Subject: Six-axis robot arm for tray picking

Hello,

We build assembly cells and need a small six-axis robot arm that stands on the cell's table, complete with a vision and suction tool. It picks small parts from trays, reads upright labels in the cell and sets the parts down beside it. We expect to take 1,500 arms a year.

The arm must carry 8 kg at its tool flange, since later tools will be heavier, and withstand 240 N there, downward or sideways. We need 650 mm from the base axis to the wrist centre, over at least 150° to each side. The three main axes should reach 350°/s and the three wrist axes 500°/s. Repeatability should be ±0.05 mm. The parts are flat-topped, at least 50 x 20 mm, and weigh up to 150 g.

Two people lift the arm into place, so it may weigh 36 kg at most without its tool. Its foot has a 190 mm square on the table, with four M10 threads on a 140 mm square and two 6 mm pins, 152 mm apart and 57 mm forward of centre. Plug and cable may reach 320 mm behind the base axis. The tool flange must follow ISO 9409-1-31.5-4-M5.

Our separate controller cabinet supplies 200 V three-phase at about 1 kW on average, 24 V, 5 V, Ethernet and air at 5 bar.

The hall is dry, with light dust. If power fails, the arm must hold its load where it is. If the base, shoulder or elbow overruns at full speed with full load, the arm should stop itself without damage. Our technicians must be able to change worn belts and cables on site.

Regards,
Cell engineering

**Design reasoning**

**What 8 kg asks of a stretched arm**

I start with the links. The shoulder sits 35 mm ahead of the base axis, the lower arm is 310 mm long, and the wrist centre lies 380 mm along and 35 mm above the elbow. Stretched out, that gives 35 + 310 + 382 = 727 mm. The flange is another 72 mm on.

At the shoulder the payload has a lever of 763 mm, so 8 x 9.81 x 0.763 = 60 N m. With the links I estimate 116 N m. At the elbow the payload alone gives 36 N m, and about 55 with the links. These holding torques size the motors.

Repeatability settles the reducers. A planetary gearhead with one arcminute of play would let the wrist move 0.19 mm at 650 mm. I use strain wave reducers with crossed roller output bearings on all six axes: size 25 for the main axes, size 17 for the wrist.

**Getting drives and wires through the same joints**

A base motor in line with its reducer would block the path of the wires. So a 400 W servo stands in the rear of the base and drives a hollow reducer by belt, 80:1 overall. An acetal tube, which turns with the turret, keeps the harness off the fast hollow shaft.

At the shoulder, a 400 W motor of 1.27 N m gives 1.27 x 100 x 0.78 = 99 N m, which is less than the 116 I need. A 600 W motor gives 148, and I rate the axis at 140. A housed servo of that power is too long for the drum. I therefore build a frameless kit into a turned aluminium housing, with its brake and encoder behind it on the same shaft. The unit ends 8.5 mm inside the hollow journal, which leaves the wires a way out.

The elbow motor can't lie on the elbow axis: motor and reducer would need 96 + 31 = 127 mm, and the fork is 122 mm wide inside. It lies lower in the arm and drives by belt, 70:1 overall, for 69 N m.

For the flange axis, an 80 mm motor behind the flange would have to start ahead of the bend reducer, whose nose has a radius of 25 mm, and would add about 65 mm to the 72 mm lever. Of the 17 N m at the bend axis, 11 would then go into holding 8 kg at the flange face. Instead both wrist motors, 100 W each, lie across the forearm. One belt drives the bend reducer. The other turns a shaft on the bend axis, and a spiral mitre pair takes the drive to the flange reducer. No internal wire crosses the last two joints. The price is that bending also turns the flange, which the controller must correct.

| Axis | Needed or useful | Rated | Speed |
|---|---|---|---|
| Base | acceleration only | 72 N m | 455°/s |
| Shoulder | 116 N m | 140 N m | 385°/s |
| Elbow | 55 N m | 69 N m | 520°/s |
| Forearm roll | 8 kg at 205 mm | 17 N m | 550°/s |
| Bend | 8 kg at 205 mm | 17 N m | 550°/s |
| Flange | 8 kg at 127 mm off axis | 10 N m | 1,000°/s |

The shoulder, bend and flange reducers run at 6,400 to 9,200 rpm on their input side, so they run in oil. The others stay below 4,600 rpm and keep their grease.

**A fork that has to open**

An arm on one side of the shoulder would put the whole side load into the reducer's bearing: 240 N x 0.763 m = 183 N m. I fork the lower arm and add an 80 x 100 mm ball bearing on the other side, about 144 mm away. The pair then carries the moment as roughly 1.3 kN at each end. The support bearings at shoulder, elbow and bend have end float, so that the reducer alone locates each of these joints along its axis.

The turret's journal reaches 11 mm past the inner face of the cheek, and the elbow's journal 8 mm. Neither could enter a one-piece fork. The near cheeks are therefore a separate casting, the arm support, held by four M6 screws. Its shoulder bearing locates it. The elbow bearing sits in a steel housing with 0.4 mm of room all round, which finds its own centre and is tightened last. The two bores then needn't match the other casting exactly.

**Hollow castings, moulded skins**

At 1,500 a year, milling seven thin-walled pieces from solid wastes most of the metal. Pressure die casting can't take the sand cores that these closed shapes need. I choose gravity die casting in A356, on sand cores for all but the open arm support, with 1.5 mm or more left on most faces to be machined. Walls are mostly 10 mm in base and turret and about 5 mm in the elbow.

Covers are injection moulded in PC-ABS with 2.4 mm walls. Steel sleeves at their screws set the foam gaskets from 1 mm to 0.7, whatever the screw's torque. Motor plates are laser-cut steel, slotted to tension the belts. Pulleys are turned aluminium with milled grooves. Shafts are C45, hardened and ground where a seal runs. Motors, reducers, bearings, belts and mitre gears are bought.

**Stopping 250 J in a small skin**

I estimate 250 J in the loaded arm turning at full speed about its base. A rubber buffer with 10 mm of travel would see 25 kN on average. Instead a toughened steel ring is clamped to the base by three M6 bolts in arc slots: 3 x 11 kN x 0.3 x 0.0515 m = 510 N m. It holds the drive's 127 N m, and slips up to 40° in a crash. That absorbs (510 - 127) x 0.70 = 267 J.

The elbow has a similar slipping block at 346 N m, but the links meet after 7° in one direction and 13° in the other. With the drive's 127 N m and up to 55 of weight pushing on, it takes only 20 or 37 J of an estimated 86. The shoulder has elastic pads.

**Wires, air and the tool**

One rear plug carries the arm's power and signals; the tool's lines and the air have small inlets of their own below it. The plug and its gland end 196 mm behind the axis, and the cable turns down within about 285. Inside, the wires coil loosely round the base and roll axes, with 560 and 430 mm free. Plug pairs in base and elbow divide the harness.

The tool's lines run outside from the elbow, and pass the wrist in a 605 mm loop held at both ends. The tool has two 14 mm bellows cups 27 mm apart, so they fit on a 50 mm part. Each seals about 113 mm², so 0.8 bar of vacuum gives 18 N together. A 150 g part lifted at 3 g needs 5.9 N. The code reader looks across the cups' direction, so it sees upright labels while they point down. The tool also carries a photoelectric sensor.

**Order of building**

The turret gets the base reducer and goes onto the base. The motor then rises into its belt from below. The harness is drawn up and tied through the empty drum before the shoulder drive closes it. Elbow, forearm and wrist are joined on the bench and enter the open fork sideways, and the support closes it. Elbow and wrist motors, belts and covers follow.

**Check against the request**

- Payload, 8 kg: met on rated torque at the flange face. The wrist drives allow the load's centre up to 205 mm from the wrist centre and 127 mm from the flange's axis. That far out, it asks about 126 of the shoulder's 140 N m and 65 of the elbow's 69, too close for estimated link weights, so the links must be weighed before release. At the base's full speed it also adds about 70 N m of tilt to the 400 estimated below, which exceeds the base bearing's 430, so the controller must then turn the base more slowly.
- 240 N at the flange: missed by the drives with the arm stretched out, and to be tested on the castings. I estimate 400 N m of tilt on the base bearing at full speed, against 430 permitted, which the supplier must confirm. Stretched out, 240 N downward asks about 239 N m of the shoulder, above its 204 peak, and about 128 of the elbow, just above its 127; 240 N sideways asks 240 x 0.799 = 192 N m of the base, above its 127. The controller must be set to accelerate more gently there. To hold 240 N as well, all three main axes need stronger drives. Whether these fit the drum, the fork and the 4 kg left under the mass limit has to be checked, and the base bearing's tilt worked out again with their weight. The base then needs a stronger stop too, as (510 - 192) x 0.70 = 222 J falls short of the 250.
- Reach and turn: met, 727 mm and ±170°.
- Speeds: met by motor speed and ratio, 385°/s at the slowest main axis and 550 at the wrist. The reducers' input speeds need the supplier's confirmation.
- Repeatability: to be tested.
- Mass: met by the present model, 32 kg, plus 1.1 for the tool; to be added up again with the stronger drives and stops.
- Foot, pins, flange and rear room: met. The foot is 166 mm square.
- Supply: met for 200 V to the motors, 24 V to the brakes and tool, 5 V to the encoders, Ethernet to the reader and 5 bar to the ejector, which all have their lines in the model; the 1 kW average is to be measured on the real cycle.
- Picking and reading: met for lifting; sideways grip and reading distance are to be tested.
- Dust: to be tested.
- Holding without power: the shoulder brake holds 2.4 x 100 = 240 N m, and the elbow's an estimated 89, so both are met. The wrist brakes are to be confirmed. The cups hold a part only while air flows, so each arm must come with an air valve for the cabinet that stays open without power. Whether your air outlasts a power cut is still to be asked; if not, it needs a tank. All brakes but the shoulder's act through a belt, and can't hold if it breaks. So the manual must have belts changed at fixed hours, well within their life, and the arm propped before anyone reaches under it or slackens a belt. The model below has neither the air valve nor the changes to drives, stops and turret that this list asks for, and all of them must be made before its release.
- Full-speed overrun: missed. With its present drive, the base should pass with the load's centre at the flange, by a thin 267 J against 250, if a crash test confirms the friction and the four M4 screws that hold the turret's stop. With the load's centre 205 mm from the wrist centre, the 8 kg adds 58 J at the base and 46 at the elbow. The base then misses too, with 308 J against 267, so its ring needs more clamping force or longer slots. Even with the load at the flange, the elbow manages only about half speed, and the shoulder only teaching speed. The controller must still be set to brake both before their stops. In case it fails, the elbow's stops must act earlier, so that the block slips far enough before the links meet, and the shoulder needs a slipping stop instead of pads; both cost range. With 55 N m of weight pushing on, the elbow's full 24° of slip takes (346 - 128 - 55) x 0.42 = 68 J, short of the 86. With the load 205 mm out it takes 64 J of 132, so its block must also clamp harder or slip further. The shoulder's stop must outdo 239 N m of drive and up to 126 of weight. The room for both, the range left and a crash of each are still to be tried.
- Service: met for belts, though the base belt needs the arm off the table. Missed for the main harness: its tie in the turret is made through the empty drum, so the lower arm and the shoulder drive must come off first. The turret needs a covered opening there, wide enough to lay and tie the coil; its size has to be tried, and the casting's strength checked again. Even then the arm must leave the table, since the harness is also tied in the base, through its floor.

Three limits remain. This tool meets the forearm at 112° of bend, so the controller must limit bending to ±105°, against ±135° for the bare flange. At the extremes the outer lines bend tighter than advised, so I treat them as wear parts. The coil at the roll axis also bends a little tighter than advised in places, and needs a cycling test.

design.py (build123d, millimetres) builds the pieces and their assembly, and ends with product, the parts list, where each made piece names the folder of its shop programs. Part 1 of 5:

FILE: design.py
"""TR8: a six-axis arm for 8 kg, with a vision and suction tool."""

import functools
import math
from bisect import bisect
from collections import defaultdict, namedtuple
from itertools import accumulate

from build123d import *


FRONT, FAR, UP = Vector(1, 0, 0), Vector(0, 1, 0), Vector(0, 0, 1)
BACK, NEAR, DOWN = -FRONT, -FAR, -UP

# ---- Axes
SHOULDER_X, SHOULDER_Z = 35, 330
ARM_LENGTH, ELBOW_OFFSET, FOREARM_LENGTH, FLANGE_X = 310, 35, 380, 72
J2_POSE, J3_POSE, J5_POSE = -14, 46.5, 59.5  # from arm upright and forearm level; forward and down count positive
J6_POSE = 15  # the tool is clocked so that its service loop has slack to both ends of J6

# ---- Fasteners and fits
PITCH = {2.5: 0.45, 3: 0.5, 4: 0.7, 5: 0.8, 6: 1.0, 8: 1.25, 10: 1.5}
CLEARANCE = {2.5: 2.9, 3: 3.4, 4: 4.5, 5: 5.5, 6: 6.6, 8: 9, 10: 11}
TAP_DRILL = {2.5: 2.05, 3: 2.5, 4: 3.3, 5: 4.2, 6: 5}
CAP_HEAD = {2.5: (4.5, 2), 3: (5.5, 2.5), 4: (7, 3), 5: (8.5, 4), 6: (10, 5), 8: (13, 6), 10: (16, 8)}  # ISO 4762: head, key
BUTTON_HEAD = {3: (5.7, 1.65, 2), 4: (7.6, 2.2, 2.5), 5: (9.5, 2.75, 3)}  # ISO 7380: head, height, key
WASHER = {3: (3.2, 7, 0.5), 4: (4.3, 9, 0.8), 5: (5.3, 10, 1), 6: (6.4, 12, 1.6), 10: (10.5, 20, 2)}  # ISO 7089: bore, outside, thickness
PLAY = 0.04  # off the diameter of a pilot
PRESS, SLIDE = 0.015, 0.02  # each bearing is pressed by one ring; the other slides
KEY_DEPTHS = {2: (1.2, 1), 3: (1.8, 1.4), 4: (2.5, 1.8), 5: (3, 2.3)}  # DIN 6885, by the key's width: in the shaft, in the hub
Key = namedtuple("Key", "shaft wide long z")  # z: its middle along the shaft
LEAD = 0.5  # lead-in chamfer
STOCK = 1.5  # left on cast faces that are machined
DRAFT = 1.5
WALL, HEAVY_WALL = 6, 10  # cast walls
THIN, SHEET, STRAP, PLATE, THICK, HEAVY, SLAB, BILLET = 1.21, 1.52, 2.66, 3.04, 4.76, 6.35, 9.53, 19.05  # stock gauges
FOAM, GASKET = 1, 0.7  # closed-cell foam, free and squeezed

# ---- Bought drives: catalogue gear sets in housings to the robot maker's sizes, and short robot servos on standard flanges
Hat = namedtuple("Hat", "case race ring length neck pilot shaft bore stub spline case_circle ring_circle screw case_count ring_count")
J1_GEAR = Hat(90, 102, 130, 44, 22, 60, 38, 29, 17, 63, 77, 123, 4, 12, 16)  # size 25, hollow shaft, on an oversize crossed roller bearing that permits 430 N m of tilt
J3_GEAR = Hat(86, 86, 104, 31, 14, 50, 14, 0, 32, 63, 72, 95, 4, 12, 12)  # size 25, input shaft
J4_GEAR = Hat(64, 64, 80, 29, 17, 44, 25, 19, 21, 43, 54, 73, 3, 12, 8)  # size 17, hollow shaft
Cup = namedtuple("Cup", "back body flange thick nose length output shaft spline flange_circle flange_screw flange_count out_circle out_screw out_count")
J2_GEAR = Cup(22, 85, 100, 8, 72, 24, 62, 11, 63, 92.5, 4, 12, 42, 8, 8)  # size 25
J5_GEAR = Cup(2, 24, 60, 5, 50, 25, 38, 8, 43, 55, 2.5, 8, 26, 3, 8)  # size 17 of the flat series, whose gear set is 60 across and 12.5 long
J6_GEAR = J5_GEAR._replace(out_circle=28, out_screw=2.5)
J6_PIN, OIL_PLUG_CIRCLE = (3, 8), 52
OIL_PLUG, OIL_WAY = (6, 8), 4  # each plug is tightened on the mouth of its narrower way
J5_SHOULDER, J5_STUB = (10, 3), 12  # diameter and height of the shoulder that places the J5 pulley, and the height of its shaft
Servo = namedtuple("Servo", "square stator brake length cap pilot circle screw ear shaft reach socket")
BIG = Servo(60, 52, 76, 96, 42, 50, 70, 5, 6, 14, 30, 50)  # 400 W, 60 mm flange
SMALL = Servo(40, 44, 65, 80, 34, 30, 46, 4, 5, 8, 15, 42)  # 100 W, 40 mm flange
MOTOR_KEY = {BIG: Key(BIG.shaft, 5, 22, 16), SMALL: Key(SMALL.shaft, 3, 8, 10.5)}  # as servos with these flanges come
INPUT_KEY = {3: Key(J3_GEAR.shaft, 5, 12, -25), 4: Key(J4_GEAR.shaft, 3, 8, -16), 5: Key(J5_GEAR.shaft, 2, 8, -7.4), 6: Key(J6_GEAR.shaft, 2, 8, 49.2)}  # under the driven pulleys; J4's suits its hollow shaft
SOCKET_APART, SOCKET_HIGH = 13, 9
Belt = namedtuple("Belt", "pitch length width motor driven")
J1_BELT, J3_BELT = Belt(5, 225, 9, 20, 32), Belt(5, 475, 9, 20, 28)
J4_BELT, J5_BELT, J6_BELT = Belt(3, 201, 6, 28, 39), Belt(3, 411, 6, 28, 21), Belt(3, 306, 6, 28, 23)
Tooth = namedtuple("Tooth", "under groove depth face back tip")
HTD = {5: Tooth(0.57, 3.3, 2.16, 11.5, 1.7, 0.48), 3: Tooth(0.38, 2.0, 1.28, 7.5, 1.2, 0.3)}  # HTD 5M and 3M
RIM, HUB, HUB_LONG, J1_PULLEY_SEAT = 1.5, 30, 7, 3.5  # a pulley's flange and hub
SMALL_SCREW_Z = RIM + HTD[3].face / 2
J2_BEARING, J3_BEARING, J5_BEARING, SHAFT_BEARING, J6_BEARING = (80, 100, 10), (45, 58, 7), (25, 37, 7), (8, 16, 5), (8, 24, 8)  # all with two rubber seals
FLOAT = 0.5  # room behind a support bearing: the reducer alone locates its joint
MITRE_TEETH, MITRE_FRONT, MITRE_BACK, MITRE_HUB, MITRE_TWIST = 20, 8, 20, 16, 20  # module 1, 35 degree spiral
MITRE_KEY, SHIM = Key(J6_GEAR.shaft, 2, 8, 14), (8, 12, 0.5)  # the shims are chosen for the backlash
J6_BEARING_X, J6_GEAR_WAY = MITRE_BACK + SHIM[2], 22  # the shoulder of the J6 bearing's seat, and the bore in it that the gear passes
J6_SPACER_X, J6_SPACER = J6_BEARING_X + J6_BEARING[2], (20, 23.9)  # the reducer's pilot holds that bearing on its shoulder through a ring
END_GAP = 0.3  # a shaft ends so far inside the hub that its end screw clamps


def pitch_radius(belt, teeth):
    return teeth * belt.pitch / (2 * math.pi)


def centres(belt):
    """The centre distance at which a stock belt is taut."""
    a, b = pitch_radius(belt, belt.motor), pitch_radius(belt, belt.driven)
    straight = belt.length - math.pi * (a + b)
    return (straight + math.sqrt(straight**2 - 8 * (a - b) ** 2)) / 4


# ---- Base
FOOT, FOOT_HIGH, FOOT_BOLTS, BELLY_Z, FOOT_GAP = 166, 13, 140, 9, 70
TABLE_Z = 15  # top of the cell's table plate, which the foot bolts run through
FOOT_PINS = [(57, -76), (57, 76)]  # 6 H7, for the table's two locating pins
WAIST_R, FLARE_R, FLARE_Z, SEAM_Z, DECK_Z, DECK = 71.5, 113, 157, 168, 172, 10
BOX_X, BOX_HALF, BOX_TOP = -84, 56, 161
BASE_SCREWS = [(102, 162), (102, 146)]  # turn from the near side, height
HATCH, FLOOR_PLATE, FLOOR_CIRCLE, FLOOR_Z = 124, 146, 135, 11
J1_MOTOR_Y = 16
J1_MOTOR = Vector(-math.sqrt(centres(J1_BELT) ** 2 - J1_MOTOR_Y**2), J1_MOTOR_Y, 125.4)
J1_PLATE_SCREWS = [(-42, -30), (-26, -44), (-3, 51)]
BELT_ROOM, J1_MOTOR_DROP = 42, 15  # round the J1 motor's pulley, with the travel of its slots; under the motor, to lower it out of its belt
PANEL_HALF, PANEL_Z = 50, (9, 158)  # connector plate
PANEL_SCREWS = [(-44, 14), (0, 14), (44, 14), (0, 84), (44, 84), (-42, 138), (42, 138)]
PANEL_WINDOWS = {"socket": (0, 47.5, 91, 58), "board": (-26, 96, 38, 71), "belt": (13, 143, 34, 18)}  # y, z, width, height
SOCKET_Z, SOCKET_FLANGE, SOCKET_BODY, SOCKET_CUTOUT, SOCKET_SCREWS = 54, (93, 43), (73, 43), (60, 35), (83, 32)  # bulkhead housing size 10B, EN 175301-801
SOCKET_LONG, SOCKET_ROOM, HOOD_LONG, GLAND_LONG = 29, 14, 50, 30
HOOD_NECK, GLAND_FLATS, SUPPLY_D = 38, 36, 18  # gland M32
BASE_TIE, USER_SOCKET, AIR_INLET, PANEL_EARTH = (-41, SOCKET_Z), (-14, 25), (-32, 25), (14, 26)
BOARD_Y, BOARD_Z, BOARD, BOARD_SCREWS, BOARD_POST = -29, 96, (30, 60, 1.6), [(-10, 26), (-10, -8.5)], 10
HOLDER_HOLES = [(11.5, 23.25), (-0.5, -23.25)]  # Keystone 2460 AA holder
EARTH, RING_THICK = Vector(44, -32, 38), 0.8
TRUNK_POST = Vector(52, -4, 66)  # for the tie under J1, in reach of the floor hatch

# ---- End stops, one or two degrees beyond each range. J2 ends on elastic pads. J1 and J3 end on friction buffers
# A buffer is a steel stop clamped through arc slots by M6 bolts at 12 N m (11 kN each, friction 0.3 on both faces together). It holds the drive's peak of 127 N m, and slips in a crash.
# J1: 510 N m over 40 degrees takes 267 J beside the drive's push; the loaded arm brings 250 J at full speed. At J3 the links meet before the slot ends, so it takes a crash at up to half speed.
J1_STOP, J3_STOPS = 171, (-71, 191)
J1_BUFFER, J1_BUFFER_R, J1_SLIP = (45.2, 57.8), 51.5, 40  # inner and outer radius, radius of the bolts, stroke each way
DOG_RADII, DOG_HALF, DOG_FOOT, DOG_TOOTH = (47, 65), 39, 6, 12  # radii, half angle, thickness of the foot and of the tooth
SPANNER_NOTCH = (44, 16)  # in the turret's skirt: with the band off, the J1 buffer is seen, reset and tightened through it
J2_BACK_PAD_X, J2_LUG_X, J2_LUG_Z, J2_LUG_ROWS = -64, 84, 230.5, [(66, 20, 22), (85, 10.5, 19)]  # the rows: x, half width, height
J3_LUG = (30, 57, 0, 16)  # radii and angles
J3_BLOCK = (45.5, 59.5, J3_LUG[3] + J3_STOPS[1], J3_LUG[2] + J3_STOPS[0] + 360)  # radii, and the angles of its pads' faces
J3_BUFFER_R, J3_BUFFER_TURN = sum(J3_BLOCK[:2]) / 2, sum(J3_BLOCK[2:]) / 2
J3_BLOCK_SCREWS, J3_SLIP = 7, 24  # degrees each way
J2_BACK_PAD, J3_PAD = (12, 30, 5), (13, 9.5, 4)
J2_FRONT_PAD, J2_FRONT_PAD_LONG = [(-12, 0), (0, 0), (0, 2.5), (-3, 6.5), (-12, 6.5)], 17  # the section of the lug's cap, whose bevel meets the arm's dimple

# ---- Turret
TURRET_Z = DECK_Z + J1_GEAR.length
SKIRT_Z, BAND_Z, LEDGE_Z, SEAM_TURN = 175, 219, 262, -4
DRUM_R, DRUM_HALF = 51, 60
TURRET_DATUM = 71  # a bore in the J2 journal, cut with it; the reducer's seat is bored true to it
TURRET_ROWS = [(255, -71.5, 71.5), (268, -71.3, 71.3), (282, -70, 71), (297, -64, 70), (315, -51, 68), (335, -33, 65), (355, -11, 60), (372, 14, 52)]  # z, back, front
BAND_SCREWS = [(SEAM_TURN + turn, z) for turn in (-4, 4) for z in (189, 205)]
LID_SCREWS = [(SEAM_TURN + turn, 247) for turn in (-10, 10)]
Strip = namedtuple("Strip", "radius thick heights start sweep screws size corner")
BAND = Strip(WAIST_R - THIN, THIN, (SEAM_Z + 1, BAND_Z - 0.3), SEAM_TURN + 0.2, 359.6, BAND_SCREWS, 3, 0)
LID = Strip(WAIST_R, SHEET, (209, 258), SEAM_TURN - 15, 30, LID_SCREWS, 5, 4)

# ---- J2 motor: a frameless 600 W kit in a housing that fits the drum; z runs toward the reducer from the floor of the stator's room
J2_FACE, J2_NOSE, J2_REAR, J2_SHIELD_BACK, TIE_ROD_CIRCLE = 9, 13.5, -45.5, -54.5, 77
STATOR_D, WINDING_D, ROTOR_D, ROTOR_BORE, STACK = 69, 65, 41, 25, (-37, -7)
ROTOR_BEARING, REAR_BEARING_Z, END_PLAY = (15, 28, 7), -50.5, 0.2
WAVE_WASHER, WAVES, WAVE_FREE, WAVE_BITE = (22, 27.5, 0.4), 3, 1.3, 0.2  # it preloads both rotor bearings, and lies flat at the end of their play
SHAFT_SEAL, TRACK_Z, O_RING, WEEP_Z = (14, 24, 5), 8, (61, 1.5), 6.5
BRAKE_D, BRAKE_BACK, BRAKE_PILOT, BRAKE_CIRCLE = 64, -72.5, 25, 57
BRAKE_HUB, BRAKE_HUB_Z, BRAKE_DISC, BRAKE_GAP, BRAKE_KEY = 18, (-62.5, -51.5), (-61.5, -56.5), 0.1, Key(12, 4, 8, -57)
ENCODER_D, ENCODER_BACK, ENCODER_BORE, ENCODER_CIRCLE, ENCODER_EAR, ENCODER_PILOT = 35, -92.5, 8, 42, 2, 18
ENCODER_SCREW_Z, FLAT = -80, 0.5
STATOR_LEADS, SHIELD_EARTH = Vector(36.5, 0, -43), Vector(32.5, -18.5, J2_SHIELD_BACK)
POWER_MOUTH, ENCODER_MOUTH = Vector(26.5, -4, -84), Vector(21.5, 10.5, -88)  # both look out of the hollow journal
CAM_Z, CAM_THICK, CAM_TOP, CAM_HUB, CAM_KEY = 14.5, 10.5, 32, 22, Key(J2_GEAR.shaft, 4, 14, 23)

# ---- Lower arm
CHEEK_IN, CHEEK_OUT, WEB_Y, TRAY_Y, BODY_Z, ARM_BLEND = 61, 82, 69, 67, (82, 190), 6
CROTCH_R, WEB_DRAFT = 26, 1.2
# The web's front edges roll over into the forks. Depth and width of the roll: along the web, in the crotch, and on the far cheek
WEB_ROLLS = [[(15, 38), (26, 29), (22, 14)], [(24, 17), (24, 19), (20, 13)]]
DIMPLE_DEEP, DIMPLE_Y, DIMPLE_Z = 3, (22, 42), (103, 117)  # clears the turret when the arm bows right down; where its floor ends, and its rim
ARM_OUTLINE = [(0, -55), (28, -47), (48, -27), (55, 2), (48, 33), (32, 61), (16, 93), (10, 130), (10, 165), (11, 198), (16, 228), (26, 256), (38, 281), (45, 307), (39, 331), (22, 348),
               (-1, 354), (-24, 347), (-41, 327), (-52, 301), (-64, 271), (-73, 243), (-78, 212), (-80, 180), (-80, 148), (-79, 114), (-76, 80), (-70, 44), (-62, 8), (-51, -26), (-29, -48)]
ARM_COVER_SCREWS = [(23, 267), (-46, 295), (2.5, 150), (-73, 146), (30, 49), (-55, 9)]
ARM_DOME = [(0, 0), (0.7, 5), (3.5, 10.5), (9, 15), (17, 18.5), (25, 20.3), (32, 21)]  # inset, height
J3_MOTOR_X = -35
J3_MOTOR = Vector(J3_MOTOR_X, WEB_Y, ARM_LENGTH - math.sqrt(centres(J3_BELT) ** 2 - J3_MOTOR_X**2))
J3_PLATE, J3_PLATE_SCREWS = (60, 108), (36, 94)
J2_WEB_Y, J3_SEAT_Y = 91, 62
SUPPORT_SCREWS, SUPPORT_RECESS_Y, SUPPORT_SEAT_Y = [(-62, 94), (-12, 94), (-62, 178), (-12, 178)], -66, -76  # the recesses take the clamps while the joint is faced
CLAMP_HOLES = [(-50, 62), (-28, 262)]
JACKING_HOLES = [(-37, 94), (-37, 178)]  # they hold the support on its boring fixture, and push it off its bearing
SUPPORT_WEBS = [(26, 274), (-43, 302), (-70, 94)]  # they fill the narrow gaps between bosses and wall
# The support is located by its J2 bearing alone. The J3 bearing's housing floats in it, finds the elbow's journal, and is screwed tight last
HOUSING_D, HOUSING_FLOAT, HOUSING_Y, HOUSING_FLANGE, HOUSING_CIRCLE = 63, 0.4, 72, (77, 3), 70
TONGUE_POSTS, TONGUE_Y = [(-34, 76), (-33, 208)], -76.5

# ---- Elbow
ELBOW_ROWS = [*[(x, -58, 78, 48, 4) for x in range(-84, -20, 12)], (-12, -58, 78.5, 48, 4), (0, -57.9, 79.2, 48, 3.95),
              (12, -57, 80, 48, 3.8), (20, -55, 80.3, 47.8, 3.6), (27, -52, 80.5, 47.5, 3.4), (34, -47.4, 80.5, 46.8, 3.15),
              (40, -42, 80.5, 46, 2.9), (49, -31, 80, 45, 2.5), (56, -18, 79, 44, 2.2), (60, -10.5, 78.6, 43.6, 2.05), (63, -8.5, 78.5, 43.5, 2), (66, -8.5, 78.5, 43.5, 2)]  # x, bottom, top, half width, fullness
REAR_X, REAR_TILT = -61, 17
ELBOW_FRONT, BARREL_R, BARREL_Y, HUB_R, HUMP_Z = 62, 57, 53, 44, 86
ELBOW_DATUM = 38  # a bore in the J3 journal, cut with it; the reducer's pilot is bored true to it
ELBOW_COVER_SCREWS = [(-24, -52.5), (24, -52.5), (-24, 73.5), (24, 73.5)]
ELBOW_DOME = [(0, 1, 1), (8, 0.98, 0.97), (16, 0.93, 0.88), (23, 0.84, 0.72), (28, 0.7, 0.5), (30.5, 0.5, 0.27)]  # height, share of width, share of height
J4_SEAT_X, J4_DECK_X = 50, 43
J4_MOTOR = Vector(22, 0, ELBOW_OFFSET - centres(J4_BELT))
J4_PLATE_SCREWS = [(-26, -3), (-26, -23)]
ELBOW_TIES, ELBOW_TIE_X = [(-31, 35), (17, 35)], -16
TOP_PLATE, TOP_PLATE_X, TOP_SCREWS = (72, 32), 16, (62, 22)
TOOL_SOCKET, AIR_PORT, EYE = (-4, 2), (14, 5), (11, -9)
BULKHEAD, OUTLET_FOOT, OUTLET_D, OUTLET_GRIP, OUTLET_DEEP = 7, 4, 17, 8, 20
OUTLET, OUTLET_WAY = Vector(31, 7, 13), FRONT.rotate(Axis.Y, -8).rotate(Axis.Z, 3)  # where the tool's lines leave their plug, over the top plate
BRIDGE_SPACER, BRIDGE_WELLS = (3.2, 6, 22), (1, 2)  # steel posts under the wrist's tie bridge, and the cover screws that they stand on

# ---- Forearm
NECK_R, COLLAR_X, SLEEVE_X, SLEEVE_SEAT = 43.5, 86, 142, 81
NECK_X = J4_SEAT_X + J4_GEAR.length
FORE_HALF, FORK_HALF = 38, 31
FORE_ROWS = [(157, 18, 43.3), (172, 30.5, 43.6), (187, 38, 43.8), (202, 41.7, 44), (217, 42.9, 44), (232, 43, 44)]  # x, edge, crown
FORE_OUTLINE = [(158, 0), (159, 13), (165, 24), (180, 35), (197, 40.6), (220, 42.8), (250, 43), (282, 42.8), (315, 40.5), (348, 36.5), (378, 33.8), (397, 29), (409, 17), (413.5, 0)]
FORE_COVER_SCREWS = [(166, 0), (281, 37.5), (281, -37.5), (357, 29), (357, -29)]
FORE_DOME = [(0, 0), (0.4, 6.6), (1.8, 12.2), (5, 16.6), (9, 19.6), (13, 21)]  # inset, height; 2.3 clear of the J5 pulley
FORE_PADS, PAD_HOLES, INSERT = [(177, 19.2), (344, 21.6)], (-9, 9), (4, 4)  # x and height of the oval pads
PAD_FLARE = 40  # inside the cover the pads widen, so that the wall runs on round a sunk edge
J5_MOTOR_X, J6_MOTOR_X = FOREARM_LENGTH - centres(J5_BELT), FOREARM_LENGTH - centres(J6_BELT)
WRIST_PLATE, WRIST_PLATE_SCREWS = (42, 63), (22, 54)
NECK_SCREW_X, CLAMP_PAD = 154, Vector(250, 4, 45)
CROWN_SCREWS, CROWN_Z = [(x, -12) for x in (202, 214, 232, 262)], 43.2  # they close the mounting holes on the forearm's top
FORE_POST = Vector(182, 21, 18.5)  # for the harness's tie, in reach of the side windows
CONDUIT_D, LOOP_D, CLIP_WALL, CLIP_EAR = 14, 8, 1, 2

# ---- Wrist
WRIST_R, WRIST_HALF, WRIST_FRONT, WRIST_WALL_Y = 31, 30, 40, 14
HUB_PILOT, HUB_END, HUB_CIRCLE = 40, 45, 53
HUB_TIP = WRIST_HALF - 0.5 - J5_BEARING[2]  # the inner face of the bearings on the hub
HUB_SEAL, HUB_NOSE, CROSS_SEAL, CROSS_SEAL_Z, FACE_RING, FACE_GROOVE = (24, 35, 7), 13.5, (8, 14, 4), 31, (31, 1), (1.4, 0.75)  # they close the mitre gears' room
CROSS_JOURNAL, CROSS_TRACK = SHAFT_BEARING[0] + PRESS / 2, (HUB_TIP, CROSS_SEAL_Z + CROSS_SEAL[2] + 2)
FLANGE_D, FLANGE_RECESS, FLANGE_DEEP, FLANGE_CIRCLE = 40, 20, 4, 31.5  # ISO 9409-1-31.5-4-M5
FLANGE_SINK = 2.8  # its own screws lie under its face
GREASE_PLUGS = [(4, 3), (12, 3)]  # the filler and the vent

# ---- Covers and cable fittings
COVER_WALL, COVER_FLOOR = 2.4, 3.3
SLEEVE, SLEEVE_GRIP = {3: (3.2, 4.5), 4: (4.3, 6)}, 0.04  # steel sleeves take the cover screws' force and set the gaskets' squeeze
TIE_WIDE, TIE_FOOT, TIE_LEG, TIE_NECK, TIE_BEND = 8, 8, 30, 24, 2.2
TIE_SCREWS = 10  # between the two screws of the anchors on both sides of J1
BRACKET_X, BRACKET_WIDE, BRACKET_FOOT, BRACKET_NECK, BRACKET_BEND, BRACKET_SINK = 39, 20, (-7, 13), (17, 44), 3, 5  # the anchor on the turret's floor
GUARD_FLANGE, GUARD_WALL, GUARD_CIRCLE, GUARD_LONG = 3, 1.8, {J1_GEAR: 48, J4_GEAR: 35}, {J1_GEAR: 86, J4_GEAR: 58}
HOSE = {"kind": "black PU hose 4x2.5", "d": 4}
PHASES = [("U", "red"), ("V", "white"), ("W", "blue")]
MOTOR_WIRES = {1: (22, 2.5), 2: (20, 4.2), 3: (22, 2.5), 4: (24, 0.9), 5: (24, 0.9), 6: (24, 0.9)}  # AWG, amps
TOOL_PINS = [("TOOL_24V", "brown", 0.5), ("TOOL_0V", "blue", 0.5), ("TRIGGER", "white", 0.01), ("PART_SEEN", "black", 0.01),
             ("TX+", "yellow", 0.01), ("RX+", "white", 0.01), ("TX-", "orange", 0.01), ("RX-", "blue", 0.01)]  # net, colour, amps

# ---- Tool, from the top of its frame
TOOL_X, ADAPTER_D, ADAPTER_SCREWS = 75, 65, 59
FRAME_WIDE, FRAME_BACK, FRAME_X, FRAME_SIDE, FRAME_TOP, FRAME_HIGH = 66, -44, 28, 10, 8, 150
FRAME_SCREWS, FRAME_CLIP = (-27, 0, 27), Vector(FRAME_X + FRAME_SIDE, 27, -134)
FRAME_WINDOWS = [(-42, 40, 46), (-102, 34, 36)]  # z, width, height
READER_SCREWS = [(y, z) for y in (-23, 23) for z in (-80, -124)]
CUPS, EJECTOR = [(-22, -42), (5, -42)], (19, -42)
FILTER_HIGH, EJECTOR_HALF, PORT_DEEP, AIR_WAY = 24, 5.5, 3.5, 2.5  # all ports are M5
SUPPLY_PORT, VACUUM_PORT, EXHAUST_PORT, EXHAUST_WAY = Vector(EJECTOR_HALF, 0, 36), Vector(-EJECTOR_HALF, 0, 32), Vector(-4, 0, 40), BACK.rotate(Axis.Y, 30)
THROTTLE_LONG, CONNECTOR_LONG, TEE_MIDDLE, TEE_LEG = 12, 17, EJECTOR[0] - EJECTOR_HALF - CUPS[1][0], 10
SPARE_HOLE = (26.5, -46)
SENSOR_SCREWS, BRACKET_SCREWS = [(-47, -32), (-37, -32)], (-26, -12)
COUPLER, COUPLER_TILT, COUPLER_SIDE, COUPLER_IN, COUPLER_OUT = Vector(96, 10, 7), 35, -3, Vector(18.5, 0, -13), Vector(0, 0, -24)
READER_LEAD = Vector(23, 19, -75)
READER_PORTS, SENSOR_TOP, STEM_HIGH = [(4, -14), (7, 12)], Vector(-50.5, -42, 8), 17


# ======== Places and outlines


def frame(at, way):
    """The plane at a point that looks along way."""
    across = FAR if abs(way.X) > 0.7 else FRONT
    return Plane(at, x_dir=across - way * across.dot(way), z_dir=way)


def seat(at, way, turn=0):
    return frame(at, way).location * Rot(0, 0, turn)


def spots(plane, points):
    return [plane.from_local_coords(tuple(p)) for p in points]


def polar(radius, angle):
    return radius * math.cos(math.radians(angle)), radius * math.sin(math.radians(angle))


def circle_of(at, way, diameter, count, start=None):
    """A bolt circle; it starts half a step off the axis unless told otherwise."""
    start = 180 / count if start is None else start
    return spots(frame(at, way), [polar(diameter / 2, start + 360 * k / count) for k in range(count)])


def corners(wide, high, x=0, y=0, radius=None):
    return [(x + i * wide / 2, y + j * high / 2) + ((radius,) if radius else ()) for i, j in ((-1, -1), (1, -1), (1, 1), (-1, 1))]


def sector(inner, outer, start, stop):
    return [polar(inner, start), polar(outer, start), polar(outer, stop), polar(inner, stop)]


def on_side(points, y):
    return [Vector(x, y, z) for x, z in points]


def on_end(points, x):
    return [Vector(x, y, z) for y, z in points]


def on_level(points, z):
    return [Vector(x, y, z) for x, y in points]


def side(y):
    """The side view at y: x to the right, z up."""
    return Plane.XZ.offset(-y)


def on_waist(turn, z, radius):
    """A point on the turret's near side, and the way out there."""
    way = Vector(*polar(1, turn - 90))
    return way * radius + UP * z, way


def on_base(turn, z):
    """A point on the base's cone or waist, and the way out there."""
    slope = (FLARE_R - WAIST_R - 0.3) / FLARE_Z if z < FLARE_Z else 0.5 / (DECK_Z - FLARE_Z)
    at, way = on_waist(turn, z, WAIST_R + 0.3 + slope * (FLARE_Z - z))
    return at, (way + UP * slope).normalized()


def outline(points, plane=Plane.XY):
    """A face through corners (u, v) or (u, v, radius)."""
    with BuildSketch() as sketch:
        with BuildLine():
            Polyline(*[p[:2] for p in points], close=True)
        make_face()
        for u, v, radius in (p for p in points if len(p) == 3):
            fillet(sketch.vertices().sort_by_distance((u, v, 0))[0], radius)
    return plane * sketch.face()


def arc_band(inner, outer, start, stop):
    """A face between two radii and two angles."""
    with BuildSketch(mode=Mode.PRIVATE) as sketch:
        Circle(outer)
        Circle(inner, mode=Mode.SUBTRACT)
        add(outline(sector(1, 2 * outer, start, stop)), mode=Mode.INTERSECT)
    return sketch.face()


def loop(points, plane):
    return Edge.make_spline(spots(plane, points), periodic=True, parameters=list(range(len(points) + 1)))


def curve(points, plane=Plane.XY):
    """A face inside a smooth closed curve, in four edges."""
    shape, marks = loop(points, plane).geom_adaptor(), [k * len(points) // 4 for k in range(5)]
    spans = [range(a, b + 1) for a, b in zip(marks, marks[1:])]
    return Face(Wire([Edge.make_spline([Vector(shape.Value(k)) for k in span], [Vector(shape.DN(k, 1)) for k in (span[0], span[-1])], parameters=list(span), scale=False) for span in spans]))


def domed(levels):
    """A solid lofted through closed curves (points, z)."""
    return Solid.make_loft([Wire([loop(points, Plane.XY.offset(z))]) for points, z in levels])


def inset(points, by):
    """The points of an anticlockwise curve, moved inward."""
    moved = []
    for before, (u, v), after in zip(points[-1:] + points[:-1], points, points[1:] + points[:1]):
        along = (Vector(after) - Vector(before)).normalized()
        moved.append((u - by * along.Y, v + by * along.X))
    return moved


def lean(height, draft=DRAFT):
    return height * math.tan(math.radians(draft))


def half_oval(low, high, half, fullness, count=12):
    """Evenly spaced points (across, up) on one half of a section between an ellipse (2) and a rectangle, drafted from its middle."""
    mid, reach, fine = (low + high) / 2, (high - low) / 2, []
    for k in range(401):
        cos, sin = polar(1, k * 0.45)
        out = abs(sin) ** (2 / fullness) if 0 < k < 400 else 0
        fine.append(Vector(half * out, mid - (reach - lean(half) * out) * math.copysign(abs(cos) ** (2 / fullness), cos)))
    run = [0, *accumulate((b - a).length for a, b in zip(fine, fine[1:]))]
    steps = [(bisect(run, s := run[-1] * k / count) - 1, s) for k in range(count)]
    points = [fine[i] + (fine[i + 1] - fine[i]) * ((s - run[i]) / (run[i + 1] - run[i])) for i, s in steps] + [fine[-1]]
    return [(p.X, p.Y) for p in points]


def oval(x, low, high, half, fullness):
    """A section across X, parted at y = 0."""
    points = half_oval(low, high, half, fullness)
    return Face(Wire([Edge.make_spline([Vector(x, hand * y, z) for y, z in points], parameters=list(range(len(points)))) for hand in (1, -1)]))


def chamfered(profile):
    """A turned profile with each corner (r, z, chamfer) broken."""
    points = []
    for before, corner, after in zip(profile[-1:] + profile[:-1], profile, profile[1:] + profile[:1]):
        here = Vector(corner[:2])
        ends = [here + (Vector(p[:2]) - here).normalized() * corner[2] for p in (before, after)] if len(corner) == 3 else [here]
        points += [(p.X, p.Y) for p in ends]
    return points


def spun(profile, at=(0, 0, 0), way=UP):
    """The solid of a profile (r, z) about an axis."""
    section = Face(Wire.make_polygon([(r, 0, z) for r, z in chamfered(profile)]))
    return frame(at, way) * Solid.revolve(section, 360, Axis.Z)


def rod(at, way, diameter, length, draft=0):
    return spun([(0, 0), (diameter / 2, 0), (diameter / 2 - lean(length, draft), length), (0, length)], at, way)


def block(x, y, z, radius=None, way=UP):
    """A box between pairs of limits; its edges along way are rounded."""
    box = Solid.make_box(x[1] - x[0], y[1] - y[0], z[1] - z[0], Plane((x[0], y[0], z[0])))
    return box.fillet(radius, box.edges().filter_by(Axis((0, 0, 0), way))) if radius else box


def rim_bosses(rim, screws, plane, radius, height, draft):
    """A boss round each screw, run out into the nearest wall."""
    bosses = []
    for screw in screws:
        near, inner = min(zip(rim, inset(rim, 1)), key=lambda pair: math.dist(pair[0], screw))
        outward = plane.from_local_coords(near) - plane.from_local_coords(inner)
        place = Plane(plane.from_local_coords(screw), x_dir=outward, z_dir=plane.z_dir * math.copysign(1, height))
        with BuildPart() as boss:
            with BuildSketch(place), Locations((8, 0)):
                SlotCenterToCenter(16, 2 * radius)
            extrude(amount=abs(height), taper=draft)
        bosses.append(boss.part)
    return bosses


def both_ways(points, half, draft=DRAFT):
    """A side outline, drafted both ways from the parting at y = 0."""
    face = outline(points, side(0))
    with BuildPart() as body:
        extrude(face, half, taper=draft)
        mirror(about=Plane.XZ)
    return body.part


def beyond_ridge(at, way):
    """What lies outside the stock on a face that is drafted both ways from the parting at y = 0."""
    roof = [(2 * STOCK, 0), (2 * STOCK - lean(90, 1.1), 90), (60, 90), (60, -90), (2 * STOCK - lean(90, 1.1), -90)]
    plane = Plane(at, x_dir=way, z_dir=way.cross(FAR))
    return Solid.extrude(outline(roof, plane.offset(-120)), plane.z_dir * 240)


# ======== Machined features: each cuts the piece being built, and is noted for its programs

Cut = namedtuple("Cut", "kind name points way size depth more")
CUTS, _building = {}, []


def piece(make):
    """Builds a piece once, and keeps its machined features in CUTS."""

    @functools.cache
    @functools.wraps(make)
    def built(*sizes):
        _building.append([])
        part = make(*sizes)
        CUTS[built] = _building.pop()
        return part

    return built


def machine(cut, tools):
    _building[-1].append(cut)
    add(tools, mode=Mode.SUBTRACT)


def turned(profile):
    """The turned body of a piece, about Z."""
    _building[-1].append(Cut("turn", "", chamfered(profile), UP, 0, 0, {}))
    revolve(outline(chamfered(profile), Plane.XZ), Axis.Z)


def faced(name, at, way, wide, high, stock=STOCK):
    """Takes the stock off a face, within a rectangle."""
    slab = Solid.extrude(outline(corners(wide, high), frame(at, way)), way * (stock + 1))
    machine(Cut("face", name, [Vector(at)], way, (wide, high), stock, {}), slab)


def bored(name, at, way, diameter, depth, cored=0, fit=False, mouth=True):
    """A round recess from at inward; a fit is H7, and has a lead-in at its mouth."""
    r = diameter / 2
    points = [Vector(p) for p in at] if isinstance(at, list) else [Vector(at)]
    machine(Cut("bore", name, points, way, diameter, depth, {"cored": cored, "fit": fit}), [spun([(0, -depth), (r, -depth), (r, 0.01), (0, 0.01)], p, way) for p in points])
    if fit and mouth:
        lead_in(name, at, way, diameter)


def lead_in(name, at, way, diameter):
    r = diameter / 2
    machine(Cut("lead_in", name, [Vector(at)], way, diameter, LEAD, {}), spun([(0, -2 * LEAD), (r - LEAD, -2 * LEAD), (r + LEAD + 0.01, 0.01), (0, 0.01)], at, way))


def spigot(name, at, way, diameter, depth, outer, lead=LEAD):
    """Leaves a round spigot standing, and clears its shoulder out to outer."""
    r = diameter / 2
    tip = [(r - lead - 0.01, 0.01), (r, -lead)] if lead else [(r, 0.01)]
    machine(Cut("spigot", name, [Vector(at)], way, diameter, depth, {"outer": outer, "lead": lead}), spun([(r, -depth), (outer / 2, -depth), (outer / 2, 0.01), *tip], at, way))


def pocket(name, at, way, wide, high, radius, depth, cored=False):
    room = Solid.extrude(outline(corners(wide, high, radius=radius), frame(at, way).offset(0.01)), way * -(depth + 0.01))
    machine(Cut("pocket", name, [Vector(at)], way, (wide, high, radius), depth, {"cored": cored}), room)


def arc_slot(name, at, way, radius, middle, half, wide, depth):
    """A slot round at, half degrees each way from middle."""
    plane, ends = frame(at, way), (middle - half, middle + half)
    with BuildSketch(mode=Mode.PRIVATE) as plan:
        add(arc_band(radius - wide / 2, radius + wide / 2, *ends))
        with Locations([polar(radius, turn) for turn in ends]):
            Circle(wide / 2)
    room = Solid.extrude(plane.offset(0.01) * plan.face(), way * -(depth + 0.01))
    machine(Cut("slot", name, spots(plane, [(0, 0), *[polar(radius, turn) for turn in ends]]), way, wide, depth, {}), room)


def key_floor(key):
    return key.shaft / 2 - KEY_DEPTHS[key.wide][0]


def key_place(key):
    """The floor of a keyseat, on the +X side of its shaft."""
    return Plane((key_floor(key), 0, key.z), x_dir=UP, z_dir=FRONT).location


def key_form(wide, long):
    with BuildSketch(mode=Mode.PRIVATE) as plan:
        SlotOverall(long, wide)
    return Solid.extrude(plan.face(), UP * wide)


def key_room(key):
    return key_place(key) * key_form(key.wide, key.long)


def keyway_room(key, low, high):
    return block((0, key.shaft / 2 + KEY_DEPTHS[key.wide][1]), (-key.wide / 2, key.wide / 2), (low, high))


def keyseat(name, key):
    machine(Cut("keyseat", name, [Vector(key.shaft / 2, 0, key.z)], FRONT, (key.long, key.wide), KEY_DEPTHS[key.wide][0], {}), key_room(key))


def keyway(key, low, high):
    room = keyway_room(key, low, high)
    machine(Cut("keyway", "keyway", [Vector(0, 0, high)], UP, key.wide, high - low, {"to": room.bounding_box().max.X}), room)


def drill_point(diameter, depth):
    return [(0, -depth - diameter / 2 * math.tan(math.radians(20))), (diameter / 2, -depth)]


def drilled(name, points, way, diameter, depth, ream=False):
    hole = [*drill_point(diameter, depth), (diameter / 2, 0.5), (0, 0.5)]
    if ream:
        hole = [*drill_point(diameter - 0.2, depth + 1), (diameter / 2 - 0.1, -depth), *hole[1:]]
    machine(Cut("ream" if ream else "drill", name, points, way, diameter, depth, {}), [spun(hole, p, way) for p in points])


def tapped(name, points, way, size, depth):
    """Metric coarse threads; the tap drill runs three pitches further."""
    core, reach = TAP_DRILL[size], depth + 3 * PITCH[size]
    hole = [*drill_point(core, reach), (core / 2, -depth), (size / 2, -depth), (size / 2, 0.5), (0, 0.5)]
    machine(Cut("tap", name, points, way, size, depth, {"reach": reach}), [spun(hole, p, way) for p in points])


def zero_mark(part, inside, way):
    """A dimple in the skin. Two of them meet at an axis's zero, to well within a motor turn; the encoder's absolute angle gives the rest."""
    skin = max((p for p, _ in part.find_intersection_points(Axis(inside, way))), key=way.dot)
    machine(Cut("drill", "zero mark", [skin], way, 2, 0.5, {}), spun([(0, -1.1), (1, -0.5), (1, 0.5), (0, 0.5)], skin, way))


def holes(points, way, diameter, depth):
    """Plain holes of a bought or laser-cut piece."""
    add([rod(p, -way, diameter, depth) for p in points], mode=Mode.SUBTRACT)


# ======== Bolt patterns

SHOULDER = Vector(SHOULDER_X, 0, SHOULDER_Z)
ELBOW = Vector(0, 0, ARM_LENGTH)
ROLL = Vector(0, 0, ELBOW_OFFSET)
WRIST = Vector(FOREARM_LENGTH, 0, 0)
REAR_WAY = Vector(-math.cos(math.radians(REAR_TILT)), 0, math.sin(math.radians(REAR_TILT)))
REAR = Plane((REAR_X, 0, 0), x_dir=NEAR, z_dir=REAR_WAY)
J2_MARK, J4_MARK = on_side([polar(1, 15)], 0)[0], on_end([polar(1, 152)], 0)[0]  # the ways that these zero marks look
J2_OUT_Y = DRUM_HALF + J2_GEAR.length
J3_OUT_Y = J3_SEAT_Y - J3_GEAR.length
J5_BACK_Y = FORE_HALF + J5_GEAR.thick
J5_OUT_Y = J5_BACK_Y - J5_GEAR.length
J6_OUT_X = WRIST_FRONT + J6_GEAR.length


def case_screws(gear, at, way):
    return circle_of(at, way, gear.case_circle, gear.case_count)


def ring_screws(gear, at, way):
    return circle_of(at, way, gear.ring_circle, gear.ring_count)


def flange_screws(gear, at, way):
    return circle_of(at, way, gear.flange_circle, gear.flange_count, 0 if gear is J2_GEAR else None)


def output_screws(gear, at, way):
    return circle_of(at, way, gear.out_circle, gear.out_count)


def output_pin(z):
    return Vector(J6_GEAR.out_circle / 2, 0, z)


def oil_plugs(at, way):
    """With the arm upright, J2 is filled at the upper one and drained at the lower; at 50 degrees the lower one marks the level."""
    return circle_of(at, way, OIL_PLUG_CIRCLE, 2)


def hub_screws(at, way):
    return circle_of(at, way, HUB_CIRCLE, 6, 0)


def housing_screws(at, way):
    return circle_of(at, way, HOUSING_CIRCLE, 6)


def buffer_bolts(z):
    return circle_of((0, 0, z), UP, 2 * J1_BUFFER_R, 3, 0)


def j1_ring_screws(z, dog):
    """The four at the front, which also hold the stop dog, or the others."""
    return [p for p in ring_screws(J1_GEAR, (0, 0, z), UP) if (abs(math.degrees(math.atan2(p.Y, p.X))) < DOG_HALF) == dog]


def stop_block_screws():
    return [polar(J3_BUFFER_R, J3_BUFFER_TURN + hand * J3_BLOCK_SCREWS) for hand in (-1, 1)]


def trunk_screws():
    return [TRUNK_POST, TRUNK_POST + NEAR * TIE_SCREWS]


def bracket_screws(x, z):
    return on_level([(x, hand * TIE_SCREWS / 2) for hand in (-1, 1)], z)


def j4_case_screws(x):
    """Two places of the circle lie behind the wall of the J3 reducer, and stay empty."""
    return [p for p in case_screws(J4_GEAR, ROLL + FRONT * x, FRONT) if p.Y < J3_OUT_Y - 10]


# ======== Base


def base_hull(wall, low, high, scoop_z):
    """A cone with four flats, a scoop over each bolt, and the connector box at the rear."""
    with BuildPart() as hull:
        flare = FLARE_R - (FLARE_R - WAIST_R) * low / FLARE_Z
        revolve(outline([(0, low), (flare - wall, low), (WAIST_R + 0.3 - wall, FLARE_Z, 30), (WAIST_R - 0.2 - wall, high), (0, high)], Plane.XZ), Axis.Z)
        extrude(outline(corners(FOOT - 2 * wall, FOOT - 2 * wall, radius=None if wall else 14), Plane.XY.offset(-3)), 180, taper=3.6, mode=Mode.INTERSECT)
        for hand in (1, -1):
            for x, far, y in ((52, 140, 52), (-45, -140, BOX_HALF - 2)):
                x, y = x - math.copysign(wall, x), hand * (y - wall)
                extrude(outline([(x, y, 18 + wall), (far, y), (far, hand * 140), (x, hand * 140)], Plane.XY.offset(scoop_z)), FLARE_Z - 4 - scoop_z, dir=UP, taper=-DRAFT, mode=Mode.SUBTRACT)
        add(spun([(0, low), (WAIST_R + 4 - wall, low), (WAIST_R - 0.3 - wall, FLARE_Z), (0, FLARE_Z)]))
        wall = min(wall, WALL)
        top, half = BOX_TOP - wall, BOX_HALF - wall
        arch = [(-half, low), (half, low), (half - lean(top, 1.1), top, 32 - wall), (lean(top, 1.1) - half, top, 32 - wall)]
        back = BOX_X + wall if wall else BOX_X - STOCK
        box = Solid.extrude(outline(arch, Plane.YZ.offset(-30)), BACK * 70)
        add(box.split(Plane((back, 0, top), z_dir=(1, 0, -lean(1, 1.1) * (not wall)))))
    return hull.part


def belly_channels():
    """The gaps between the four feet."""
    section = [(-FOOT_GAP / 2 - 1, -3), (FOOT_GAP / 2 + 1, -3), (FOOT_GAP / 2, BELLY_Z, 3), (-FOOT_GAP / 2, BELLY_Z, 3)]
    with BuildPart() as cross:
        for plane in (Plane.XZ, Plane.YZ):
            extrude(outline(section, plane), 110, both=True)
    return cross.part


@functools.cache
def base_casting():
    """The outside as cast, and the sand cores."""
    with BuildPart() as outside:
        add(base_hull(0, -STOCK, DECK_Z + STOCK, FOOT_HIGH))
        add(belly_channels(), mode=Mode.SUBTRACT)
    with BuildPart() as core:
        add(base_hull(HEAVY_WALL, FLOOR_Z + 8, DECK_Z - DECK - STOCK, 0))
        add([rod(J1_MOTOR, UP, BELT_ROOM, DECK_Z - DECK - STOCK - J1_MOTOR.Z), rod(J1_MOTOR, DOWN, BIG.cap + 3, BIG.length + J1_MOTOR_DROP + 0.5)])
        for pad, high in [(EARTH, 12), *[(p, 12) for p in trunk_screws()], *[(p, 33) for p in on_level(J1_PLATE_SCREWS, J1_MOTOR.Z + HEAVY)]]:
            rib = Plane(pad + UP, x_dir=(pad.X, pad.Y, 0), z_dir=UP)
            extrude(outline([(-7, -7.5, 7), (40, -7.5), (40, 7.5), (-7, 7.5, 7)], rib), high, dir=UP, mode=Mode.SUBTRACT)
            add(rod(rib.origin, DOWN, 13, 1 + STOCK), mode=Mode.SUBTRACT)
        add(spun([(0, -25), (66, -25), (70, -STOCK), (69, FLOOR_Z - STOCK), (HATCH / 2 + 0.5, FLOOR_Z - STOCK), (HATCH / 2, 25), (0, 25)]))
        add(rod((0, 0, 150), UP, J1_GEAR.pilot - 3, 40, 3))
    return outside.part, [core.part]


@piece
def make_base():
    outside, cores = base_casting()
    with BuildPart() as base:
        add(outside)
        add(cores, mode=Mode.SUBTRACT)
        faced("feet", (0, 0, 0), DOWN, FOOT + 20, FOOT + 20)
        bored("floor plate seat", (0, 0, 0), DOWN, FLOOR_PLATE + 1, FLOOR_Z, cored=HATCH)
        bored("under the deck", (0, 0, DECK_Z - DECK - STOCK), DOWN, 88, STOCK, cored=54)
        bored("motor plate pads", on_level(J1_PLATE_SCREWS, J1_MOTOR.Z + HEAVY - STOCK), DOWN, 20, STOCK)
        tapped("motor plate", on_level(J1_PLATE_SCREWS, J1_MOTOR.Z + HEAVY), DOWN, 5, 12)
        bored("earth pad", EARTH + DOWN * STOCK, DOWN, 14, STOCK)
        tapped("earth", [EARTH], DOWN, 4, 8)
        bored("tie pads", [p + DOWN * STOCK for p in trunk_screws()], DOWN, 14, STOCK)
        tapped("trunk tongue", trunk_screws(), DOWN, 3, 8)
        drilled("foot bolts", on_level(corners(FOOT_BOLTS, FOOT_BOLTS), 0), DOWN, CLEARANCE[10], FOOT_HIGH + 1)
        drilled("locating pins", on_level(FOOT_PINS, 0), DOWN, 6, FOOT_HIGH + 1, ream=True)
        tapped("floor plate", circle_of((0, 0, FLOOR_Z), DOWN, FLOOR_CIRCLE, 4, 0), DOWN, 4, 10)
        faced("deck", (0, 0, DECK_Z), UP, 150, 150)
        spigot("labyrinth step", (0, 0, DECK_Z), UP, 2 * WAIST_R - 7, DECK_Z - SEAM_Z, 150, lead=0)
        bored("reducer pilot", (0, 0, DECK_Z), UP, J1_GEAR.pilot, DECK + 1, cored=54, fit=True)
        drilled("reducer screws", case_screws(J1_GEAR, (0, 0, DECK_Z), UP), UP, CLEARANCE[4], DECK + 1)
        tapped("buffer", buffer_bolts(DECK_Z), UP, 6, 16)
        faced("connector face", (BOX_X, 0, BOX_TOP / 2), BACK, 2 * BOX_HALF + 4, BOX_TOP + 6, stock=5)
        for name, (y, z, wide, high) in PANEL_WINDOWS.items():
            pocket(f"{name} window", (BOX_X, y, z), BACK, wide, high, 5, WALL + 1)
        tapped("connector plate", on_end(PANEL_SCREWS, BOX_X), BACK, 4, 8)
        for at, way in (on_base(*screw) for screw in BASE_SCREWS):
            tapped("front screws", [at], way, 3, 6)
        zero_mark(base.part, *on_waist(SEAM_TURN, SEAM_Z - 3, 0))  # under the band's seam
    return base.part

# ======== Turret


def turret_hull(wall, low):
    """The round waist, the back that sweeps up to the drum, and the drum."""
    waist, half = WAIST_R - wall, DRUM_HALF + (-wall if wall else STOCK)
    sections = []
    for z, back, front in TURRET_ROWS[: -2 if wall else None]:
        back, front = back + wall * (1.3 if z > 290 else 1), front - wall
        squeeze = Matrix([[(front - back) / 2 / waist, 0, 0, (front + back) / 2], [0, 1, 0, 0], [0, 0, 1, z], [0, 0, 0, 1]])
        sections.append(Face(Wire.make_circle(waist).transform_geometry(squeeze)))
    with BuildPart() as hull:
        loft(sections)
        add(rod((0, 0, low), UP, 2 * waist, TURRET_ROWS[0][0] - low))
        for hand in (1, -1):
            flat, ledge = DRUM_HALF - 0.5 - min(wall, WALL), LEDGE_Z - min(wall, WALL)
            extrude(outline([(hand * flat, ledge + 2, 4), (hand * 80, ledge - 1), (hand * 80, 400), (hand * flat, 400)], Plane.YZ), 100, both=True, mode=Mode.SUBTRACT)
        if not wall:
            add(spun([(0, -half), (DRUM_R - lean(half, 1.1), -half), (DRUM_R, 0), (DRUM_R - lean(half, 1.1), half), (0, half)], SHOULDER, FAR))
    return hull.part


@functools.cache
def turret_casting():
    journal, _, wide = J2_BEARING
    floor, wall, datum = TURRET_Z + HEAVY_WALL, WAIST_R - HEAVY_WALL, TURRET_DATUM / 2 - STOCK
    with BuildPart() as outside:
        add(turret_hull(0, SKIRT_Z - 4))
        add(beyond_ridge(UP * SKIRT_Z, DOWN), mode=Mode.SUBTRACT)
        add(rod(SHOULDER + NEAR * DRUM_HALF, NEAR, journal + 7, 2 + wide + STOCK, DRAFT))
        loft([outline(corners(2 * half, high, 0, J2_LUG_Z, 2), Plane.YZ.offset(x)) for x, half, high in J2_LUG_ROWS])
        add(beyond_ridge((J2_LUG_X - 2 * STOCK, 0, J2_LUG_Z), FRONT) & block((0, 99), (-30, 30), (BAND_Z - 5, LEDGE_Z)), mode=Mode.SUBTRACT)
    with BuildPart() as core:
        add(turret_hull(HEAVY_WALL, floor))
        add(spun([(wall - 8, floor), (wall + 1, floor), (wall + 1, floor + 9)]), mode=Mode.SUBTRACT)  # a haunch over the reducer's screws
        add(spun([(0, -95), (datum - 0.5, -95), (datum, -60), (44, -51), (44, 28), (41, 32), (41, 85), (0, 85)], SHOULDER, FAR))
        add(spun([(41, 46), (DRUM_R, 46), (DRUM_R, 70), (41, 70)], SHOULDER, FAR), mode=Mode.SUBTRACT)
        add(spun([(0, SKIRT_Z - 25), (64.5, SKIRT_Z - 25), (63.3, TURRET_Z - STOCK), (28, TURRET_Z - STOCK), (28, TURRET_Z + 12), (0, TURRET_Z + 12)]))
    return outside.part, [core.part]


@piece
def make_turret():
    outside, cores = turret_casting()
    journal, _, wide = J2_BEARING
    tip = SHOULDER + NEAR * (DRUM_HALF + 2 + wide)
    with BuildPart() as turret:
        add(outside)
        add(cores, mode=Mode.SUBTRACT)
        faced("skirt", (0, 0, SKIRT_Z), DOWN, 150, 150, stock=2 * STOCK)
        spigot("band seat", (0, 0, SKIRT_Z), DOWN, 2 * BAND.radius - 0.15, BAND_Z - SKIRT_Z, 150)
        bored("J1 reducer face", (0, 0, SKIRT_Z), DOWN, J1_GEAR.ring + 1, TURRET_Z - SKIRT_Z, cored=54)
        bored("J1 pilot", (0, 0, TURRET_Z), DOWN, J1_GEAR.pilot, 11, cored=54, fit=True)
        tapped("J1 output", ring_screws(J1_GEAR, (0, 0, TURRET_Z), DOWN), DOWN, 4, 10)
        bored("tie bracket heads", bracket_screws(BRACKET_X, TURRET_Z), DOWN, 8, BRACKET_SINK)
        drilled("tie bracket", bracket_screws(BRACKET_X, TURRET_Z + BRACKET_SINK), DOWN, CLEARANCE[4], HEAVY_WALL - BRACKET_SINK + 0.5)
        pocket("spanner notch", (0, WAIST_R, SKIRT_Z), FAR, SPANNER_NOTCH[0], 2 * SPANNER_NOTCH[1], 5, 11)
        faced("J2 reducer face", SHOULDER + FAR * DRUM_HALF, FAR, 104, 104)
        bored("J2 reducer seat", SHOULDER + FAR * DRUM_HALF, FAR, J2_GEAR.body, 32, cored=80, fit=True)
        tapped("J2 reducer", flange_screws(J2_GEAR, SHOULDER + FAR * DRUM_HALF, FAR), FAR, 4, 10)
        faced("journal end", tip, NEAR, 92, 92)
        spigot("bearing journal", tip, NEAR, journal + PRESS, wide, 104)
        spigot("bearing shoulder", tip + FAR * wide, NEAR, journal + 4, 2, 104, lead=0)
        bored("datum", tip, NEAR, TURRET_DATUM, 16, cored=TURRET_DATUM - 4, fit=True)
        pocket("cable window", (-5, -WAIST_R, 235), NEAR, 22, 14, 5, HEAVY_WALL + 10)
        for turn, z in BAND_SCREWS:
            at, way = on_waist(turn, z, WAIST_R - THIN)
            tapped("band", [at], way, 3, 7.5)
        for turn, z in LID_SCREWS:
            at, way = on_waist(turn, z, WAIST_R)
            tapped("window plate", [at], way, 5, 8)
        zero_mark(turret.part, SHOULDER + FAR * (DRUM_HALF - 3), J2_MARK)
    return turret.part


# ======== Lower arm


def arm_slab(wide_y, narrow_y, by=0, draft=1.1):
    """The arm's outline between two sides, drafted."""
    ends = ((wide_y, by), (narrow_y, by + lean(abs(wide_y - narrow_y), draft)))
    return Solid.make_loft([curve(inset(ARM_OUTLINE, step), side(y)).outer_wire() for y, step in ends], ruled=True)


def arm_tray(hand, floor):
    """The hollow under an arm cover, with a boss for each of its screws."""
    with BuildPart() as tray:
        add(arm_slab(hand * (CHEEK_OUT + STOCK + 1), hand * floor, 5, 3))
        add(rim_bosses(ARM_OUTLINE, ARM_COVER_SCREWS, side(hand * (floor - 1)), 6, -20 * hand, 3), mode=Mode.SUBTRACT)
    return tray.part


def clamp_recesses():
    return [rod(p, FAR, 12, 10, -5) for p in on_side(SUPPORT_SCREWS, SUPPORT_RECESS_Y)]


def shoulder_boss(hand, height):
    """Fills the lower end of a tray, round the J2 axis."""
    plan = [(-75, -70), (75, -70), (75, 59), (-24, 59, 40), (-52, 32), (-75, 32)]
    return Solid.extrude(outline(plan, side(hand * CHEEK_IN)), Vector(0, hand * height, -lean(height, 3)))


def arm_front(y, z):
    """Where the arm's drafted front lies."""
    rim = loop(inset(ARM_OUTLINE, lean(CHEEK_OUT + STOCK - y, 1.1)), Plane.XY)
    return max(p.X for p in rim.find_intersection_points(Axis((0, z, 0), FRONT)))


def fade(value, start, stop):
    """Falls smoothly from 1 to 0."""
    return (1 + math.cos(math.pi * min(max((value - start) / (stop - start), 0), 1))) / 2


def web_roll(z, hand, sizes, dimple=0):
    """What rounds off the web's front edge at z, through the crotch and out along the far cheek; hand is the way to its fork."""
    centre, over = Vector(0, CHEEK_IN - CROTCH_R, z + hand * CROTCH_R), 0.25
    web, crotch, cheek = (Vector(size) for size in sizes)
    rows = [(centre + (0, -by, -hand * lean(by, WEB_DRAFT)), 0, web) for by in range(104, 0, -8)]
    rows += [(centre, turn, cheek + (crotch - cheek) * fade(turn, 45, 100) + (web - crotch) * fade(turn, 0, 55)) for turn in range(0, 91, 15)]
    rows += [(centre + UP * hand * by, 90, cheek * (1 - by / 48)) for by in range(8, 41, 8)]
    sections = []
    for at, turn, (deep, wide, _) in rows:
        inward, points = Vector(0, math.sin(math.radians(turn)), -hand * math.cos(math.radians(turn))), []
        for t in (k / 14 for k in range(15)):
            p = at + inward * (CROTCH_R - over + (wide + over) * t**2)
            sunk = (deep + over) * (1 - t) ** 2 + dimple * fade(abs(p.Y), *DIMPLE_Y) * fade(p.Z, *DIMPLE_Z)
            points.append(p + FRONT * (arm_front(p.Y, p.Z) + over - sunk))
        clear = Wire.make_polygon([points[-1], points[-1] + FRONT * 30, points[-1] + FRONT * 30 - inward * (wide + 3), points[0]], close=False)
        sections.append(Wire([Edge.make_spline(points, parameters=list(range(len(points)))), *clear.edges()]))
    return Solid.make_loft(sections)


@functools.cache
def lower_arm_casting():
    low, high = BODY_Z
    end = -CHEEK_IN - STOCK
    with BuildPart() as outside:
        add(arm_slab(CHEEK_OUT + STOCK, end))
        for z, hand, beyond in ((low, -1, -70), (high, 1, 370)):
            near, far = (z + hand * lean(y - CHEEK_IN + CROTCH_R, WEB_DRAFT) for y in (end - 2, CHEEK_IN))
            extrude(outline([(end - 2, near), (CHEEK_IN, far, CROTCH_R), (CHEEK_IN, beyond), (end - 2, beyond)], Plane.YZ), 100, both=True, mode=Mode.SUBTRACT)
        fillet([edge for edge in outside.edges() if edge.geom_type != GeomType.LINE and end + 1 < (edge @ 0.5).Y < CHEEK_IN + 0.1], ARM_BLEND)  # round both forks
        add([web_roll(low, -1, WEB_ROLLS[0], DIMPLE_DEEP), web_roll(high, 1, WEB_ROLLS[1])], mode=Mode.SUBTRACT)
        add(arm_tray(1, WEB_Y + 1) - shoulder_boss(1, 30), mode=Mode.SUBTRACT)
        add(spun([(0, CHEEK_OUT), (44, CHEEK_OUT), (42, J2_WEB_Y - 3), (36, J2_WEB_Y + STOCK), (0, J2_WEB_Y + STOCK)], way=FAR))
        add(spun([(0, 55), (49.5, 55), (48.5, 71.5), (35.5, 71.5), (35, 79.5), (29.5, 79.5), (29, J2_OUT_Y - STOCK), (0, J2_OUT_Y - STOCK)], way=FAR), mode=Mode.SUBTRACT)
    with BuildPart() as core:
        extrude(outline([(-71, low + 8, 8), (-4, low + 8, 4), (-4, 104), (2, 122), (2, high - 8, 12), (-73, high - 8, 8)], side(end + 13)), CHEEK_IN - end - 13, dir=FAR)
        add(block((J3_MOTOR.X - 31.5, J3_MOTOR.X + 30.8), (50, 100), (J3_MOTOR.Z - 32, J3_MOTOR.Z + 41), 3, FAR))
        add(block((J3_MOTOR.X - 27, J3_MOTOR.X + 27), (-85, 0), (104, 169), 12, FAR))
    return outside.part, [core.part]
